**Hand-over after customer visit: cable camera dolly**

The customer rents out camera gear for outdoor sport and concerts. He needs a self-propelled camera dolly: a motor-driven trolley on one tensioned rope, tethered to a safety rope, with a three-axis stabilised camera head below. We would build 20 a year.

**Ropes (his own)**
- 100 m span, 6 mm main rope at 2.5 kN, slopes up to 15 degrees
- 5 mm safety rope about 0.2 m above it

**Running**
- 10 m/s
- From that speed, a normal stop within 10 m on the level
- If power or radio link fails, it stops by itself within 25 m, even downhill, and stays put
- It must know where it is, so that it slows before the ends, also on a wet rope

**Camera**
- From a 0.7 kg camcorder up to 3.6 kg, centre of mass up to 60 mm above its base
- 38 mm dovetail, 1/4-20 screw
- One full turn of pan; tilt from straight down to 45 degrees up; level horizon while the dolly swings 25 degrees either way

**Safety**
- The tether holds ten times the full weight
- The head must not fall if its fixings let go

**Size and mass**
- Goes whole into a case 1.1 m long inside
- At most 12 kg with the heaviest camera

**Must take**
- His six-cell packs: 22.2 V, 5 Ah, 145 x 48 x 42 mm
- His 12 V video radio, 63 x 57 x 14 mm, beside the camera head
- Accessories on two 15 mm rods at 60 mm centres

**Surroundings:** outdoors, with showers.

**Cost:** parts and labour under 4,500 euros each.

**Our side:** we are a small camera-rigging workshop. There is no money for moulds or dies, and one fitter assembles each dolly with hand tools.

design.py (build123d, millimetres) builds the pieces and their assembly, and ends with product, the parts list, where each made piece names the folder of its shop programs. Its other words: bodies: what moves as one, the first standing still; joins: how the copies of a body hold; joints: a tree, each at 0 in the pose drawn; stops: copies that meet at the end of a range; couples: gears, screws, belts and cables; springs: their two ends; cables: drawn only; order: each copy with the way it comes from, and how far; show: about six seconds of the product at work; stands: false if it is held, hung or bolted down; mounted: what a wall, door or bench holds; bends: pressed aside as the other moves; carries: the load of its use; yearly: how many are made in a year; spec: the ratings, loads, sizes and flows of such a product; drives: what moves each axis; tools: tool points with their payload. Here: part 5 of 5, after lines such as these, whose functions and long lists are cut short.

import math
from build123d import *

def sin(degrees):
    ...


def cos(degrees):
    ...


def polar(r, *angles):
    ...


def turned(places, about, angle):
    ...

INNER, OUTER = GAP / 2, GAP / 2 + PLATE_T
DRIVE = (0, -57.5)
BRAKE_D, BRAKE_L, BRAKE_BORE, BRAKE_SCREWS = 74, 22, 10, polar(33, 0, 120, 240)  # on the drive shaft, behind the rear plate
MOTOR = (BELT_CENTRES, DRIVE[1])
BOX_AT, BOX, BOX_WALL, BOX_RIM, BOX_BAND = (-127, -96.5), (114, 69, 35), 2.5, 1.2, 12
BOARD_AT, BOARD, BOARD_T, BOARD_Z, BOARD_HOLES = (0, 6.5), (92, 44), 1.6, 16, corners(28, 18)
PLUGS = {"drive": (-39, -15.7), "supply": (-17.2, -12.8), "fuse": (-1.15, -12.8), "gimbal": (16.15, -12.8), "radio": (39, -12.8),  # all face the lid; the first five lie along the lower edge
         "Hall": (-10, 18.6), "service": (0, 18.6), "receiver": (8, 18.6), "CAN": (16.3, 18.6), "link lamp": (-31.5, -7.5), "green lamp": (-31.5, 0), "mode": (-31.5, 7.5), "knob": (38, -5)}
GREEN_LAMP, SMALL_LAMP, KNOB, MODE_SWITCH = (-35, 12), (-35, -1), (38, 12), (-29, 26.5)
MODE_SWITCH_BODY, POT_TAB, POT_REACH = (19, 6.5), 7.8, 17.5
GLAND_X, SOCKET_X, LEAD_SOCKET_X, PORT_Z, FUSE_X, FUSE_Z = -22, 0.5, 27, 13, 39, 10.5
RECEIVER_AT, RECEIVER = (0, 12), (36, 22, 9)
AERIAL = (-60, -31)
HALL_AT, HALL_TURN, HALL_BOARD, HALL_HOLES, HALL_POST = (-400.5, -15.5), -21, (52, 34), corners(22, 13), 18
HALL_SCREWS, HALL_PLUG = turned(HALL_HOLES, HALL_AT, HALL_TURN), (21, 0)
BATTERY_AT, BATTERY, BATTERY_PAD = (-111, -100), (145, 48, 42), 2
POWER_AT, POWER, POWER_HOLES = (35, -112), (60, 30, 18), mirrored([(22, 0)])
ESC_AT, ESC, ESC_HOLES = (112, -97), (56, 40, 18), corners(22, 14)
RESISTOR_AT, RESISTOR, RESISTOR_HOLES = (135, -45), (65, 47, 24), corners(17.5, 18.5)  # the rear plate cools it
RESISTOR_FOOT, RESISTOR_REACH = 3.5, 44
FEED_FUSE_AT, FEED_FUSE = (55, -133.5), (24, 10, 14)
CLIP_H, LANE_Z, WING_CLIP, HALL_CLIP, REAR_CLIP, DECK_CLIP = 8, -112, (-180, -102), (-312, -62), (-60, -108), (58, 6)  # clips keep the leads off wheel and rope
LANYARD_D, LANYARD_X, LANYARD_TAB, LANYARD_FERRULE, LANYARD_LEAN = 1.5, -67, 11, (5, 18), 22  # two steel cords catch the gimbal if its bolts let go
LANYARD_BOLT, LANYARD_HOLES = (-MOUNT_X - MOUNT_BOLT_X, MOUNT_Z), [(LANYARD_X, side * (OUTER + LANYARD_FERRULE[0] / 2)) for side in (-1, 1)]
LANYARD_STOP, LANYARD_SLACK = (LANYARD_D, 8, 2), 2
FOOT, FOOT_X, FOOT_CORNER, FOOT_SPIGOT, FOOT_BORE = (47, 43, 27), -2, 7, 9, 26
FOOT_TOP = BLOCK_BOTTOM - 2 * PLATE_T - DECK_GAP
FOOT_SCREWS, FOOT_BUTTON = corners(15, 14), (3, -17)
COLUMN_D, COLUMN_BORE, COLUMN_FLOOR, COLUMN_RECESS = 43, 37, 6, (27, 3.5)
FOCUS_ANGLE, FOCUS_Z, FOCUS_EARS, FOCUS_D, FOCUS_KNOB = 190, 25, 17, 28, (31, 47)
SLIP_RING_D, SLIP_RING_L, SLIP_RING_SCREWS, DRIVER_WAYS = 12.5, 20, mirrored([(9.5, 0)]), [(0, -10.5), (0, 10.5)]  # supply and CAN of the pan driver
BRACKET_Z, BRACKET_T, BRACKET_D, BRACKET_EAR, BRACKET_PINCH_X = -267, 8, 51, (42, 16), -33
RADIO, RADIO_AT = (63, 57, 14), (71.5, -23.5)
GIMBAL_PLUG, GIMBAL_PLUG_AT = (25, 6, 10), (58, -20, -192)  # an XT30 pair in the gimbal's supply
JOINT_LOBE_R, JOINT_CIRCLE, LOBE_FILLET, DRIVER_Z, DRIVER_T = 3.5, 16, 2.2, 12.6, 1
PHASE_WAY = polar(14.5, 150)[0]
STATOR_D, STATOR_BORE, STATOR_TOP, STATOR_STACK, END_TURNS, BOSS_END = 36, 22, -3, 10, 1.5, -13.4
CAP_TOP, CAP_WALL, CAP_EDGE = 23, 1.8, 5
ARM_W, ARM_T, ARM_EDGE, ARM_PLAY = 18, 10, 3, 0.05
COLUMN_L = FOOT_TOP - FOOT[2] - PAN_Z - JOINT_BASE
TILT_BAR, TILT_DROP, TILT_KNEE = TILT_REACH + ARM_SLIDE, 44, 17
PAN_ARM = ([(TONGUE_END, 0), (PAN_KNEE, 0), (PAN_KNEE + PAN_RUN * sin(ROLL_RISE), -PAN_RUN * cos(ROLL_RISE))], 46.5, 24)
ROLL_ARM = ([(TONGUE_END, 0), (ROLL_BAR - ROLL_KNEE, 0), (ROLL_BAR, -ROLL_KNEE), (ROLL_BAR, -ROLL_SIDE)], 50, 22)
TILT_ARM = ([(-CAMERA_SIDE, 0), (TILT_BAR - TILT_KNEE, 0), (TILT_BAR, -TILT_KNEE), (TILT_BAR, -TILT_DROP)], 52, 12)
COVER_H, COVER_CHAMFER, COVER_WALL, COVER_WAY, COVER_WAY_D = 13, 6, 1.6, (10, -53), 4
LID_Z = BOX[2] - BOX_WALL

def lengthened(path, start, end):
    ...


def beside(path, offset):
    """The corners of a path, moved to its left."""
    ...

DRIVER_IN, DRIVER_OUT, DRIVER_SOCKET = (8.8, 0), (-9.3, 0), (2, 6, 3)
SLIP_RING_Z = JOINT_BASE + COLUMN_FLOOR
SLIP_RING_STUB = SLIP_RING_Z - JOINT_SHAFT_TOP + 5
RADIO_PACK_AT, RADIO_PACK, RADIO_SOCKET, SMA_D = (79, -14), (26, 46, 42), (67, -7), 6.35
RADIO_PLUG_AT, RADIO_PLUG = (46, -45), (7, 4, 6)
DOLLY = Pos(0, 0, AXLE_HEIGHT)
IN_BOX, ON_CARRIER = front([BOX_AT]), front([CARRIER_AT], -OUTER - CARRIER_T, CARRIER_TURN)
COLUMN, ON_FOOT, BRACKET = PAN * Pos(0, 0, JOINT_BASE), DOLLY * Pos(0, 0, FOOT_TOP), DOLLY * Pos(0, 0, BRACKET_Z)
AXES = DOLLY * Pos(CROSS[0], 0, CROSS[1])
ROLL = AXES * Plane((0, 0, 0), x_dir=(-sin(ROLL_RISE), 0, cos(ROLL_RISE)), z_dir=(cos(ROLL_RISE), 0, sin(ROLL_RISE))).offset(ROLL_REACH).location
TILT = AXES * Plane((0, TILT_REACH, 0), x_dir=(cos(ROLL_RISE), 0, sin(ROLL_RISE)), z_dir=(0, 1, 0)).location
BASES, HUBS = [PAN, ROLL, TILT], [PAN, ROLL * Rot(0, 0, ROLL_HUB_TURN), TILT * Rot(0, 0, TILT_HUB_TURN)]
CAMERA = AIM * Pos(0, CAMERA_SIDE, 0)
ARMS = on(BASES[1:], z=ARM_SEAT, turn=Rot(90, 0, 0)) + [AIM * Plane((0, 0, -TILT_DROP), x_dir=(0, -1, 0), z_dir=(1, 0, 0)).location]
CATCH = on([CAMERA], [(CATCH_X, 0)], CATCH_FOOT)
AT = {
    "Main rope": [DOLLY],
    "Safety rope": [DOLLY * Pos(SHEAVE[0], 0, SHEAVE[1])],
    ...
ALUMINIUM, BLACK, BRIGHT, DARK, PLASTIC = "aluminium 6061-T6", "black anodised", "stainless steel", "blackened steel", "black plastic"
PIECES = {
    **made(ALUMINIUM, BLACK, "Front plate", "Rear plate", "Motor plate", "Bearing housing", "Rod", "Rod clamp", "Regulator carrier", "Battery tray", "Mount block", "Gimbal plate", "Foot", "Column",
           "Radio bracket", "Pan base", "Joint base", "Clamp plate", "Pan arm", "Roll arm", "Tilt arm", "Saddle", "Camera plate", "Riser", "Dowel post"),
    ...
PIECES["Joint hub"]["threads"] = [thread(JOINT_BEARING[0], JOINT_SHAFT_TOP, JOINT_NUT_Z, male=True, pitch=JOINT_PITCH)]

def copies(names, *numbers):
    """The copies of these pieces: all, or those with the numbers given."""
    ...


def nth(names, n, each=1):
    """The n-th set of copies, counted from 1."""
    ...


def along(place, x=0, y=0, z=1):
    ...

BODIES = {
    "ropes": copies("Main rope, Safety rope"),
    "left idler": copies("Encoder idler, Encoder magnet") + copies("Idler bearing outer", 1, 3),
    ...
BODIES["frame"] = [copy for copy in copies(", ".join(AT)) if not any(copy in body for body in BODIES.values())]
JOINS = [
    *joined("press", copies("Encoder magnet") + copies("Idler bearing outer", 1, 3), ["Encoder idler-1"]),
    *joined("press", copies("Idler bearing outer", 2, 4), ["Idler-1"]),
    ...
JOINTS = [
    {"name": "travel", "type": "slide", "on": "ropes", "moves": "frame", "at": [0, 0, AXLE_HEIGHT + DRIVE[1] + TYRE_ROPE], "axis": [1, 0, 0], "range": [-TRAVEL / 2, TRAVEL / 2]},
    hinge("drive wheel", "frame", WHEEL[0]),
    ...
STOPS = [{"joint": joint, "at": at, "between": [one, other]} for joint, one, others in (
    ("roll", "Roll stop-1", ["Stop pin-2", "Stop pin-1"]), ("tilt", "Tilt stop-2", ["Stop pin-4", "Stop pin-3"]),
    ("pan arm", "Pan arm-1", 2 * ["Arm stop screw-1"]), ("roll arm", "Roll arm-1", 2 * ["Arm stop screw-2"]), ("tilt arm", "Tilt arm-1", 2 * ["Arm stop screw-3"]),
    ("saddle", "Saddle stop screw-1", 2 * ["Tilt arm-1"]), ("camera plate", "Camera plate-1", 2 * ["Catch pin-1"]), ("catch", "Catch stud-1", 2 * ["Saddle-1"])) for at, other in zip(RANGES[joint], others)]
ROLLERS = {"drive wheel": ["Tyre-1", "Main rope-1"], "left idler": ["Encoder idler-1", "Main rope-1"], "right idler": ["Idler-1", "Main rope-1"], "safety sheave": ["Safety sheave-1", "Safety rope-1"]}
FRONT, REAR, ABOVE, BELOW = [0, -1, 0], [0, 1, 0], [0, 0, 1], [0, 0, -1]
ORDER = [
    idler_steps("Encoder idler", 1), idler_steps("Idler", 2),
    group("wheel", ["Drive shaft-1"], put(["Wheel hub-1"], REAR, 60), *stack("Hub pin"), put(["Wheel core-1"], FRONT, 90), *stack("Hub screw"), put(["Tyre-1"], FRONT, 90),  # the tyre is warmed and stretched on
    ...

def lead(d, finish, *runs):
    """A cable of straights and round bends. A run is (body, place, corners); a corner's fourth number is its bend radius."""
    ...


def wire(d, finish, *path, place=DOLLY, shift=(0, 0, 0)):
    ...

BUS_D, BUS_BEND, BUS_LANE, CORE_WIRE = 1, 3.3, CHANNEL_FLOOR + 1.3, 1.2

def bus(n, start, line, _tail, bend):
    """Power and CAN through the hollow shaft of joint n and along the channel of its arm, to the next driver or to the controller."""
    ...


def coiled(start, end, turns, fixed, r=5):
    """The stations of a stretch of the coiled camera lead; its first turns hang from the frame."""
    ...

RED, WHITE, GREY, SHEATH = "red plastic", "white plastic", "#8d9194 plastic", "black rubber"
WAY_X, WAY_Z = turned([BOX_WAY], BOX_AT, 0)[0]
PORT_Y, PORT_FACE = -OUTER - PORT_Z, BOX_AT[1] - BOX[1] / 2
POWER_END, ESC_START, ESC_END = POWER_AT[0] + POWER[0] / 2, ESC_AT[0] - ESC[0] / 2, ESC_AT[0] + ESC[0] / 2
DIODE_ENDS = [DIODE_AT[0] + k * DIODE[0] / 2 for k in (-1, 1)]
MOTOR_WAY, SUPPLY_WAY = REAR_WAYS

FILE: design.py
LANE = INNER - CLIP_H
HALL_END = turned([HALL_PLUG], HALL_AT, HALL_TURN)[0]
PLUG_ENDS, PLUG_Z = [GIMBAL_PLUG_AT[0] + k * GIMBAL_PLUG[0] / 2 for k in (-1, 1)], GIMBAL_PLUG_AT[2]
LOOP_Z = CAP_TOP - CAP_WALL - 2.4
FROM_DRIVER = [(DRIVER_OUT[0], 2, DRIVER_Z + DRIVER_T + 2.5), *[(x, y, LOOP_Z) for x, y in ((DRIVER_OUT[0], 10), (10, 10), (10, -9), (-7.5, -9), (-7.5, 7.5), (7, 7.5), (7, 0))], (0, 0, LOOP_Z, BUS_BEND), (0, 0, 5)]
BOARD_TOP, BOX_LOW, BOX_HIGH, BOX_EDGE = BOARD_Z + BOARD_T, 8.5, 29.5, -26


def plug(name):
    return turned([PLUGS[name]], BOARD_AT, 0)[0]


def from_box(name, dx, dz, y):
    """From a plug at the control board's lower edge, round that edge and through the grommet, to the depth y between the plates."""
    (x, z), edge = turned([plug(name)], BOX_AT, 0)[0], BOX_AT[1] + BOX_EDGE
    return (x, -OUTER - BOARD_TOP, z), (x, -OUTER - 24, edge), (x, -OUTER - BOX_LOW, edge), (WAY_X + dx, -OUTER - BOX_LOW, WAY_Z + dz, 6.2), (WAY_X + dx, y, WAY_Z + dz, 11)


def to_regulator(lane, y, dz):
    """Along the left wing's lower chord and round its edge, to the regulator's end."""
    return (-170, lane, WING_CLIP[1] + dz), (-218, lane, WING_CLIP[1] + dz), (-238, lane - 3, -106 + dz), (-250, y, -101 + dz), (-260, y, -89.5 + dz), (-270.3, y, -83.5 + dz)

CAMERA_LEAD = lead(1.6, SHEATH, ("frame", DOLLY, [(RADIO_PACK_AT[0], -5, BRACKET_Z + RADIO_PACK[2]), (RADIO_PACK_AT[0] - 6, -8, -211), (44, -14, -209), (30, -22, -214)]))
CAMERA_LEAD["through"] += coiled((14, -30, -222), (-34, -40, -250), 6, 6) + coiled((-42, -38, -268), (-31, -30, -324), 5, 2)  # 350 mm of cord in its coils, for pan and tilt
CAMERA_LEAD["through"] += [["camera plate", list((CAMERA * Pos(-36, 0, 59.5)).position), along(CAMERA, z=-1)]]
FERRULE_END = turned([(-LANYARD_TAB, -LANYARD_FERRULE[1] / 2)], LANYARD_BOLT, LANYARD_LEAN)[0]
ON_ARM, TILT_LOOP_R = ARM_W / 2 + 0.8, 26  # the loop goes half round the tilt motor and back, for the whole swing and the arm's slide
ZOOM_LEAD = lead(1.3, "#4a1c1c plastic",  # tied along the outside of the arms, with a slack loop at each joint
                 ("frame", BRACKET, [(50, -14, -RADIO[2]), (48, -12, -18.5), (32, 8, -18.5), (16, 34, -17), (-10, 38, -16), (-12, 24, -17), (14, 24, -19)]),
                 ("pan arm", ARMS[0], [(*corner, -2, PAN_ARM[2] + 6) for corner in beside(lengthened(PAN_ARM[0], -20, -34), ARM_T / 2 + 0.8)[::-1]]),
                 ("pan arm", ROLL, [(21, 8, 25), (-24, 2, 25.5, 9), (-27, 0, 8)]), ("roll arm", ROLL, [(-28, -2, -10), (-22, -21, -15), (14, -27, -16)]),
                 ("roll arm", ARMS[1], [(*corner, ON_ARM, ROLL_ARM[2]) for corner in lengthened(ROLL_ARM[0], -20, -42)[::-1]]),
                 ("roll arm", TILT, [(23, -12, 4), *[(x, y, 2) for x, y in polar(TILT_LOOP_R, 0, 40, 80, 120, 160, 200)]]),
                 ("tilt arm", TILT, [*[(x, y, -9) for x, y in polar(TILT_LOOP_R, 200, 160, 120)], (2, 32, -11)]),
                 ("tilt arm", ARMS[2], [(TILT_BAR + 2, -14, -ON_ARM - 2), (TILT_BAR - TILT_KNEE, -3, -ON_ARM - 1), (8, -5, -ON_ARM - 1)]),
                 ("camera plate", CAMERA, [(-32, -36, -32), (-34, -20, -24), (-20, -16, -22), (-20, -16, -12.5)]))

# Rails
# 22.2 V (25.2 V charged), 60 A peak: battery, XT90 plug, 60 A fuse and anti-spark switch, blocking diode, speed controller, on 10 AWG. Switch and controller are 60 V parts.
#   The switch opens on its stop button, or when the control board drops its enable line: on the operator's stop switch, on a lost link, on its watchdog, or when the idler's count and the motor's sensors differ by more than the tyre's slip. That cuts every drive.
#   The enable line also goes to the speed controller, and shuts its bridge and its brake output: a second cut to the brake.
#   Travel motor: three 12 AWG phases and the sensor lead from the speed controller.
#   Brake, 0.6 A: its plus from the fused output behind the switch, on the pack's side of the diode, where no current of the motor's comes; its minus through the controller's holding-brake output. It is released only to run; its springs apply it at rest and whenever the enable or the supply goes.
#   Brake resistor: on the controller's chopper, by two 14 AWG leads. The diode lets none of a stop's 1.1 kW back to the pack. The chopper is set to 27 V, above a full pack, where the resistor takes up to 1.46 kW.
# Standby, 2 A: from ahead of the switch, by the grey drive lead, to the control board's 5 V converter. Count, end points and receiver outlast a stop, and a fault on the 12 V rail.
# 12 V, 15 A: from the regulator, fed behind the switch through a 10 A fuse on 20 AWG, to the control board; through the box's fast 5 A fuse and an XT30 plug to the gimbal,
#   and through a further 1.1 A fuse on the board to the radio (0.5 A). The regulator gives three times the 5 A, and so clears that fuse.
#   Pan, roll and tilt motors, 3.4 A peak each, which their controller holds to 4 A together: a driver with its encoder in each base. The pan driver has its supply and its CAN from the column.
#   Four loose cores of 1 mm (12 V and ground on fine-stranded 24 AWG, CAN) run from the slip ring (four ways a pole) through the hollow shafts and the arms to the roll and tilt drivers,
#   and end at the controller with the inertial sensor. Their crimped contacts are threaded one by one, and then clicked into their plugs. Power button and focus wheel join the CAN in the column.
#   Under each cap the cores lie in a flat coil that winds and unwinds with the joint, and gives the length that the roll and tilt arms need to slide; the pan arm has its fold. The four are drawn as one
# 5 V, 1 A: from the control board's own converter to the processor, the receiver and, by the grey lead, the Hall board. Knob, mode switch and lamps are wired to the control board.
# Signals: enable, throttle and telemetry by the drive lead; gimbal commands by the three-colour lead; record from the gimbal controller; zoom by the thin lead from the radio; video by the coiled lead. The camera has its own battery.
CABLES = [
    *[wire(4.5, colour, (BATTERY_AT[0] + BATTERY[0] / 2, 47, z), (-28, 47, z), (-18, 42, z), (-9, 42, z)) for colour, z in ((RED, POWER_AT[1] + 5), (SHEATH, POWER_AT[1] - 5))],
    *[wire(4.5, colour, (start, 42, z), (end, 42, z)) for colour, start, end, z in (
        (RED, POWER_END, DIODE_ENDS[0], -103), (RED, DIODE_ENDS[1], ESC_START, -103), (SHEATH, POWER_END, ESC_START, -112))],
    wire(1.8, SHEATH, (ESC_START, 44, -84), (60, 44, -84), (BRAKE_D / 2 * cos(20), 44, DRIVE[1] - BRAKE_D / 2 * sin(20))),
    wire(1.8, RED, (45, 44, POWER_AT[1] + POWER[1] / 2), (45, 44, -84), (BRAKE_D / 2 * cos(30), 44, DRIVE[1] - BRAKE_D / 2 * sin(30))),
    wire(3, RED, (RESISTOR_AT[0] - RESISTOR_REACH, 45, ESC_AT[1] + ESC[1] / 2), (RESISTOR_AT[0] - RESISTOR_REACH, 45, RESISTOR_AT[1] - 2.5)),
    wire(3, RED, (ESC_END, 45, -84), (RESISTOR_AT[0] + RESISTOR_REACH, 45, -84, 15), (RESISTOR_AT[0] + RESISTOR_REACH, 45, RESISTOR_AT[1] - 2.5)),
    *[wire(d, SHEATH, (ESC_END, y, MOTOR_WAY[1] + dz), (MOTOR_WAY[0] + dx, y, MOTOR_WAY[1] + dz, 12), (MOTOR_WAY[0] + dx, 15, MOTOR_WAY[1] + dz),
           (MOTOR[0] + spread, -27.5, MOTOR_WAY[1] + dz, 12), (MOTOR[0] + spread, -27.5, MOTOR[1] - 24))
      for d, dx, dz, y, spread in ((3.6, -2.2, -2.2, 47, -6), (3.6, 2.2, -2.2, 49, 6), (3.6, -2.2, 2.2, 47, -2), (2.5, 2.2, 2.2, 49, 2))],
    wire(1.8, RED, (POWER_END, 40, -121), (76, 40, -121), (76, 40, FEED_FUSE_AT[1]), (FEED_FUSE_AT[0] + FEED_FUSE[0] / 2, 40, FEED_FUSE_AT[1])),
    *[wire(1.8, colour, *start, (SUPPLY_WAY[0] + 2 * d, y, FEED_FUSE_AT[1]), (SUPPLY_WAY[0] + 2 * d, LANE - d, SUPPLY_WAY[1] - 2, 6), (-20, LANE - d, REAR_CLIP[1] - 2), (-80, LANE - d, REAR_CLIP[1] - 2),
           (-150, -14, d - 113), *to_regulator(1 - LANE, -45, d))
      for colour, d, y, start in ((RED, -1, 41, [(FEED_FUSE_AT[0] - FEED_FUSE[0] / 2, 41, FEED_FUSE_AT[1])]), (SHEATH, 1, 44, [(20, 44, POWER_AT[1] - POWER[1] / 2), (20, 44, FEED_FUSE_AT[1])]))],
    *[wire(1.8, colour, *from_box("supply", -3.5, dz, -20), *to_regulator(-1 - LANE, -49, dz)) for colour, dz in ((RED, -1), (WHITE, 1))],
    wire(2, GREY, *from_box("drive", -1, 3, -14), (-80, LANE, REAR_CLIP[1] + 1.5), (-17, LANE, REAR_CLIP[1] + 1.5), (SUPPLY_WAY[0], LANE, SUPPLY_WAY[1] + 2, 7), (SUPPLY_WAY[0], 49.5, SUPPLY_WAY[1] + 2, 7),
         (10, 49.5, FEED_FUSE_AT[1]), (95, 49.5, FEED_FUSE_AT[1], 8), (95, 46, ESC_AT[1] - ESC[1] / 2)),
    wire(CORE_WIRE, GREY, (20, 49.5, FEED_FUSE_AT[1]), (32, 49.5, FEED_FUSE_AT[1]), (32, 48, POWER_AT[1] - POWER[1] / 2)),
    wire(3.6, GREY, (BOX_AT[0] + GLAND_X, PORT_Y, PORT_FACE + 6), (BOX_AT[0] + GLAND_X, PORT_Y, -172), (-195, -41, -172), (-195, -38, -112), (-212, -37, -92), (-228, -LANE, -80),
         (-296, -LANE, HALL_CLIP[1]), (-326, -LANE, HALL_CLIP[1]), (-350, -24, -36),
         (HALL_END[0], -24, HALL_END[1]), (HALL_END[0], HALL_POST - INNER, HALL_END[1])),
    *[wire(1.3, colour, (BOX_AT[0] + LEAD_SOCKET_X, PORT_Y, PORT_FACE - 6), (-99, PORT_Y, -165), (-88, -30, -214), (-102, -24, -227), (-74, -8, -243), (-48, 22, -249), (-30, 17.3, -242.5), (-17, 9.8, -242.5), shift=(dx, 0, dx / 2))
      for colour, dx in ((RED, -1.1), (WHITE, 0), (SHEATH, 1.1))],
    *[wire(1.8, colour, *from_box("gimbal", 1.5, d - 2.5, -17), (-80, 1 - LANE, LANE_Z + d), (80 + d, 1 - LANE, LANE_Z + d, 15), (80 + d, -20, -165), (89 + d, -20, -178), (86 + d, -20, PLUG_Z - 2 * d), (PLUG_ENDS[1], -20, PLUG_Z - 2 * d))
      for colour, d in ((RED, -1), (SHEATH, 1))],
    wire(3.6, SHEATH, (PLUG_ENDS[0], -20, PLUG_Z), (33, -20, PLUG_Z), (33, DECK_CLIP[1], FOOT_TOP - CLIP_H), (82, DECK_CLIP[1], FOOT_TOP - CLIP_H), (104, 0, -163), (120, 0, -183), (108, 0, -204), (50, 0, -211), (38, 0, -222), (18.5, 0, -222)),
    *[wire(1.2, SHEATH, *from_box("radio", 3, 1.5, -21), (-80, -1.5 - LANE, LANE_Z + dz), (x, -1.5 - LANE, LANE_Z + dz, 18), (x, -24, -160), (x - 3, -26, -205), (x - 4, -26, BRACKET_Z + RADIO_PACK[2]))
      for x, dz in ((83, -0.7), (86.5, 0.7))],
    *[wire(1.3, colour, (0, -18.5, -242.5), (0, -36, -242.5), (34, -44, -247), (*RADIO_PLUG_AT, -254), (*RADIO_PLUG_AT, BRACKET_Z + RADIO_PLUG[2] - 1), shift=(0, 0, dz)) for colour, dz in ((RED, -0.7), (WHITE, 0.7))],
    CAMERA_LEAD,
    ZOOM_LEAD,
    *[wire(LANYARD_D, BRIGHT, (FERRULE_END[0], y, FERRULE_END[1]), (x, y, FERRULE_END[1] - 4), (x, y, FOOT_TOP - LANYARD_SLACK - LANYARD_STOP[2])) for x, y in LANYARD_HOLES],
    # on the camera: record from the gimbal controller, and the infrared remote's lead
    *[lead(1.2, colour, ("saddle", CAMERA * Pos(0, dy, 0), [(-20, *COVER_WAY), (-56, *COVER_WAY), (-56, 16, -38)]),
           ("camera plate", CAMERA * Pos(0, dy, 0), [(-33, 27.5, -38), (-30, 27.5, -24), (-26, 15, -20), (-26, 15, -12.5)])) for colour, dy in ((RED, -0.65), (WHITE, 0.65))],
    lead(2.5, WHITE, ("camera plate", CAMERA, [(-6, 15, 56), (-18, 14, 58), (-33, 9, 57)])),
    # inside the box
    *[wire(CORE_WIRE, GREY, start, (*plug(name), BOARD_TOP), place=IN_BOX[0]) for name, start in (
        ("green lamp", (*GREEN_LAMP, LID_Z - 5)), ("link lamp", (*SMALL_LAMP, LID_Z - 5)), ("knob", (KNOB[0] - POT_REACH + 1, KNOB[1], LID_Z - 3.8)), ("mode", (MODE_SWITCH[0] - 9, MODE_SWITCH[1] - 2, LID_Z - 5)))],
    *[wire(CORE_WIRE, GREY, (*plug(name), BOARD_TOP), (*plug(name), BOX_HIGH, 4), (x, y, BOX_HIGH, 4), (x, y, end[2], 4), end, place=IN_BOX[0]) for name, x, y, end in (
        ("receiver", 14, 30.3, (14, RECEIVER_AT[1] + RECEIVER[1] / 2, 7)), ("Hall", GLAND_X - 3, -23, (GLAND_X, 6 - BOX[1] / 2, PORT_Z)),
        ("service", 10, -23.5, (SOCKET_X + 3.2, -23.5, PORT_Z)), ("CAN", LEAD_SOCKET_X, -21, (LEAD_SOCKET_X, 8 - BOX[1] / 2, PORT_Z)))],
    *[wire(CORE_WIRE, GREY, (plug("fuse")[0] + 4 * k, plug("fuse")[1], BOARD_TOP), (plug("fuse")[0] + 4 * k, -24, 23 - k, 4), (21 - k, -22, 23 - k, 4), (21 - k, -21, FUSE_Z, 4), (FUSE_X - k, -21, FUSE_Z, 6),
           (FUSE_X - k, BOX[1] / 2 - 18, FUSE_Z), place=IN_BOX[0]) for k in (-1, 1)],
    wire(1.2, SHEATH, (AERIAL[0], -25, AERIAL[1]), (AERIAL[0], -18, AERIAL[1]), (WAY_X, -18, -85), (WAY_X - 2, -18, WAY_Z + 4), (WAY_X - 2, -41, WAY_Z + 4), (WAY_X - 2, -41, BOX_AT[1] + RECEIVER_AT[1] - RECEIVER[1] / 2)),
    # inside the column
    *[wire(CORE_WIRE, colour, *path, place=COLUMN, shift=(0, dy, 0)) for colour, dy in ((RED, -0.65), (SHEATH, 0.65)) for path in (
        [(18.5, 0, 32), (2, 0, 32), (2, 0, COLUMN_FLOOR + SLIP_RING_L)], [(18.5, 0, 30.8), (10, -5, 30.8), (*DRIVER_WAYS[0], 22), (*DRIVER_WAYS[0], 0.1)])],
    *[wire(CORE_WIRE, GREY, *path, place=COLUMN) for path in (
        [(-16, 9.2, 11), (-10, 5.8, 11), (-10, 5.8, 32), (-2, 1, 32), (-2, 1, COLUMN_FLOOR + SLIP_RING_L)], [(-16, 9.2, 11), (-11, 10.5, 15), (*DRIVER_WAYS[1], 15, 5), (*DRIVER_WAYS[1], 0.1)],
        [(0, -18.5, 11), (1.5, -13, 11), (1.5, -13, 33), (0, -2, 33), (0, -2, COLUMN_FLOOR + SLIP_RING_L)],
        [(*polar(COLUMN_D / 2, FOCUS_ANGLE)[0], FOCUS_Z), (*polar(11, FOCUS_ANGLE)[0], FOCUS_Z), (*polar(11, FOCUS_ANGLE)[0], 34), (-2, -1, 34), (-2, -1, COLUMN_FLOOR + SLIP_RING_L)],
        [(FOOT_BUTTON[0], -10.5, COLUMN_L + FOOT[2] + FOOT_BUTTON[1]), (FOOT_BUTTON[0], 0, COLUMN_L + FOOT[2] + FOOT_BUTTON[1]), (0, 0, COLUMN_FLOOR + SLIP_RING_L)])],
    # inside the gimbal
    bus(1, [(0, 0, SLIP_RING_Z - SLIP_RING_STUB)], *PAN_ARM),
    bus(2, FROM_DRIVER, *ROLL_ARM),
    bus(3, FROM_DRIVER, *TILT_ARM),
    *[lead(1, RED, (body, base, [(*phase, STATOR_TOP + END_TURNS), (*phase, DRIVER_Z)])) for body, base in zip(("frame", "pan arm", "roll arm"), BASES) for phase in turned(polar(0.6, 0, 120, 240), PHASE_WAY, 0)],
]

product = {
    "name": "Cable camera dolly",
    "yearly": 20,
    "pieces": PIECES,
    "bodies": BODIES,
    "joins": JOINS,
    "joints": JOINTS,
    "stops": STOPS,
    "springs": [{"copy": "Catch spring-1", "from": ["saddle", list(AT["Catch spring"][0].position)], "to": ["catch", list(CATCH[0].position)]}],
    "couples": [{"follows": "drive wheel", "drive": "motor", "between": ["Large pulley-1", "Small pulley-1"], "belt": "Belt-1"},
                {"follows": "travel", "drive": "drive wheel", "between": ["Main rope-1", "Tyre-1"], "friction": True},
                *[{"follows": wheel, "drive": "travel", "between": pair, "friction": True} for wheel, pair in list(ROLLERS.items())[1:]]],
    "bends": [pair[::-1] for pair in ROLLERS.values()],
    # The motor drives the travel: 1.06 N m at 30 A, through 3:1 on a radius of 56 mm, pulls 54 N (108 N at 60 A); 5,700 rpm is 11 m/s.
    # With 12 kg, a slope of 15 degrees asks 30 N, and a stop within 8 m on the level 91 N. The brake alone gives 4 N m, or 71 N: it holds that slope,
    # and stops the dolly from 11 m/s in 10 m on the level and in 18 m downhill (1.3 kJ). The vee makes 1,250 N of the tyre's 470, so that it slips at 500 N, or 190 N on a wet rope.
    "drives": [{"joint": "motor", "by": ["Motor stator-1", "Motor bell-1"], "rated": 1.06, "peak": 2.1, "speed": 34000, "brake": True},
               *[{"joint": joint, "by": nth("Joint stator, Joint rotor", n), "rated": 0.2, "peak": 0.45, "speed": 360} for n, joint in enumerate(("pan", "roll", "tilt"), 1)]],
    "tools": [{"on": "Camera plate-1", "at": list(AXES.position), "payload_kg": 3.6}],
    "cables": CABLES,
    "order": ORDER,
    "show": [{"move": {"motor": 265, "pan": 45, "tilt": 20}, "seconds": 1.5}, {"move": {"motor": -185, "pan": 150, "roll": 15, "tilt": -30}, "seconds": 2.5},
             {"move": {"motor": 0, "pan": -60, "roll": -15, "tilt": 27}, "seconds": 1.5}, {"move": {"pan": 0, "roll": 0, "tilt": 0}, "seconds": 1}],
    "stands": False,
    "mounted": copies("Main rope, Safety rope"),
    "carries": [{"on": ["Gimbal plate-2"], "newtons": 70}],  # 7 kg of gimbal and camera
    "spec": {"grams": 7600, "volts": 22.2, "loads": [{"on": "Tyre-1", "newtons": 470, "way": BELOW}, {"on": "Camera plate-1", "newtons": 36, "way": BELOW, "at": list(AXES.position)}]},
}
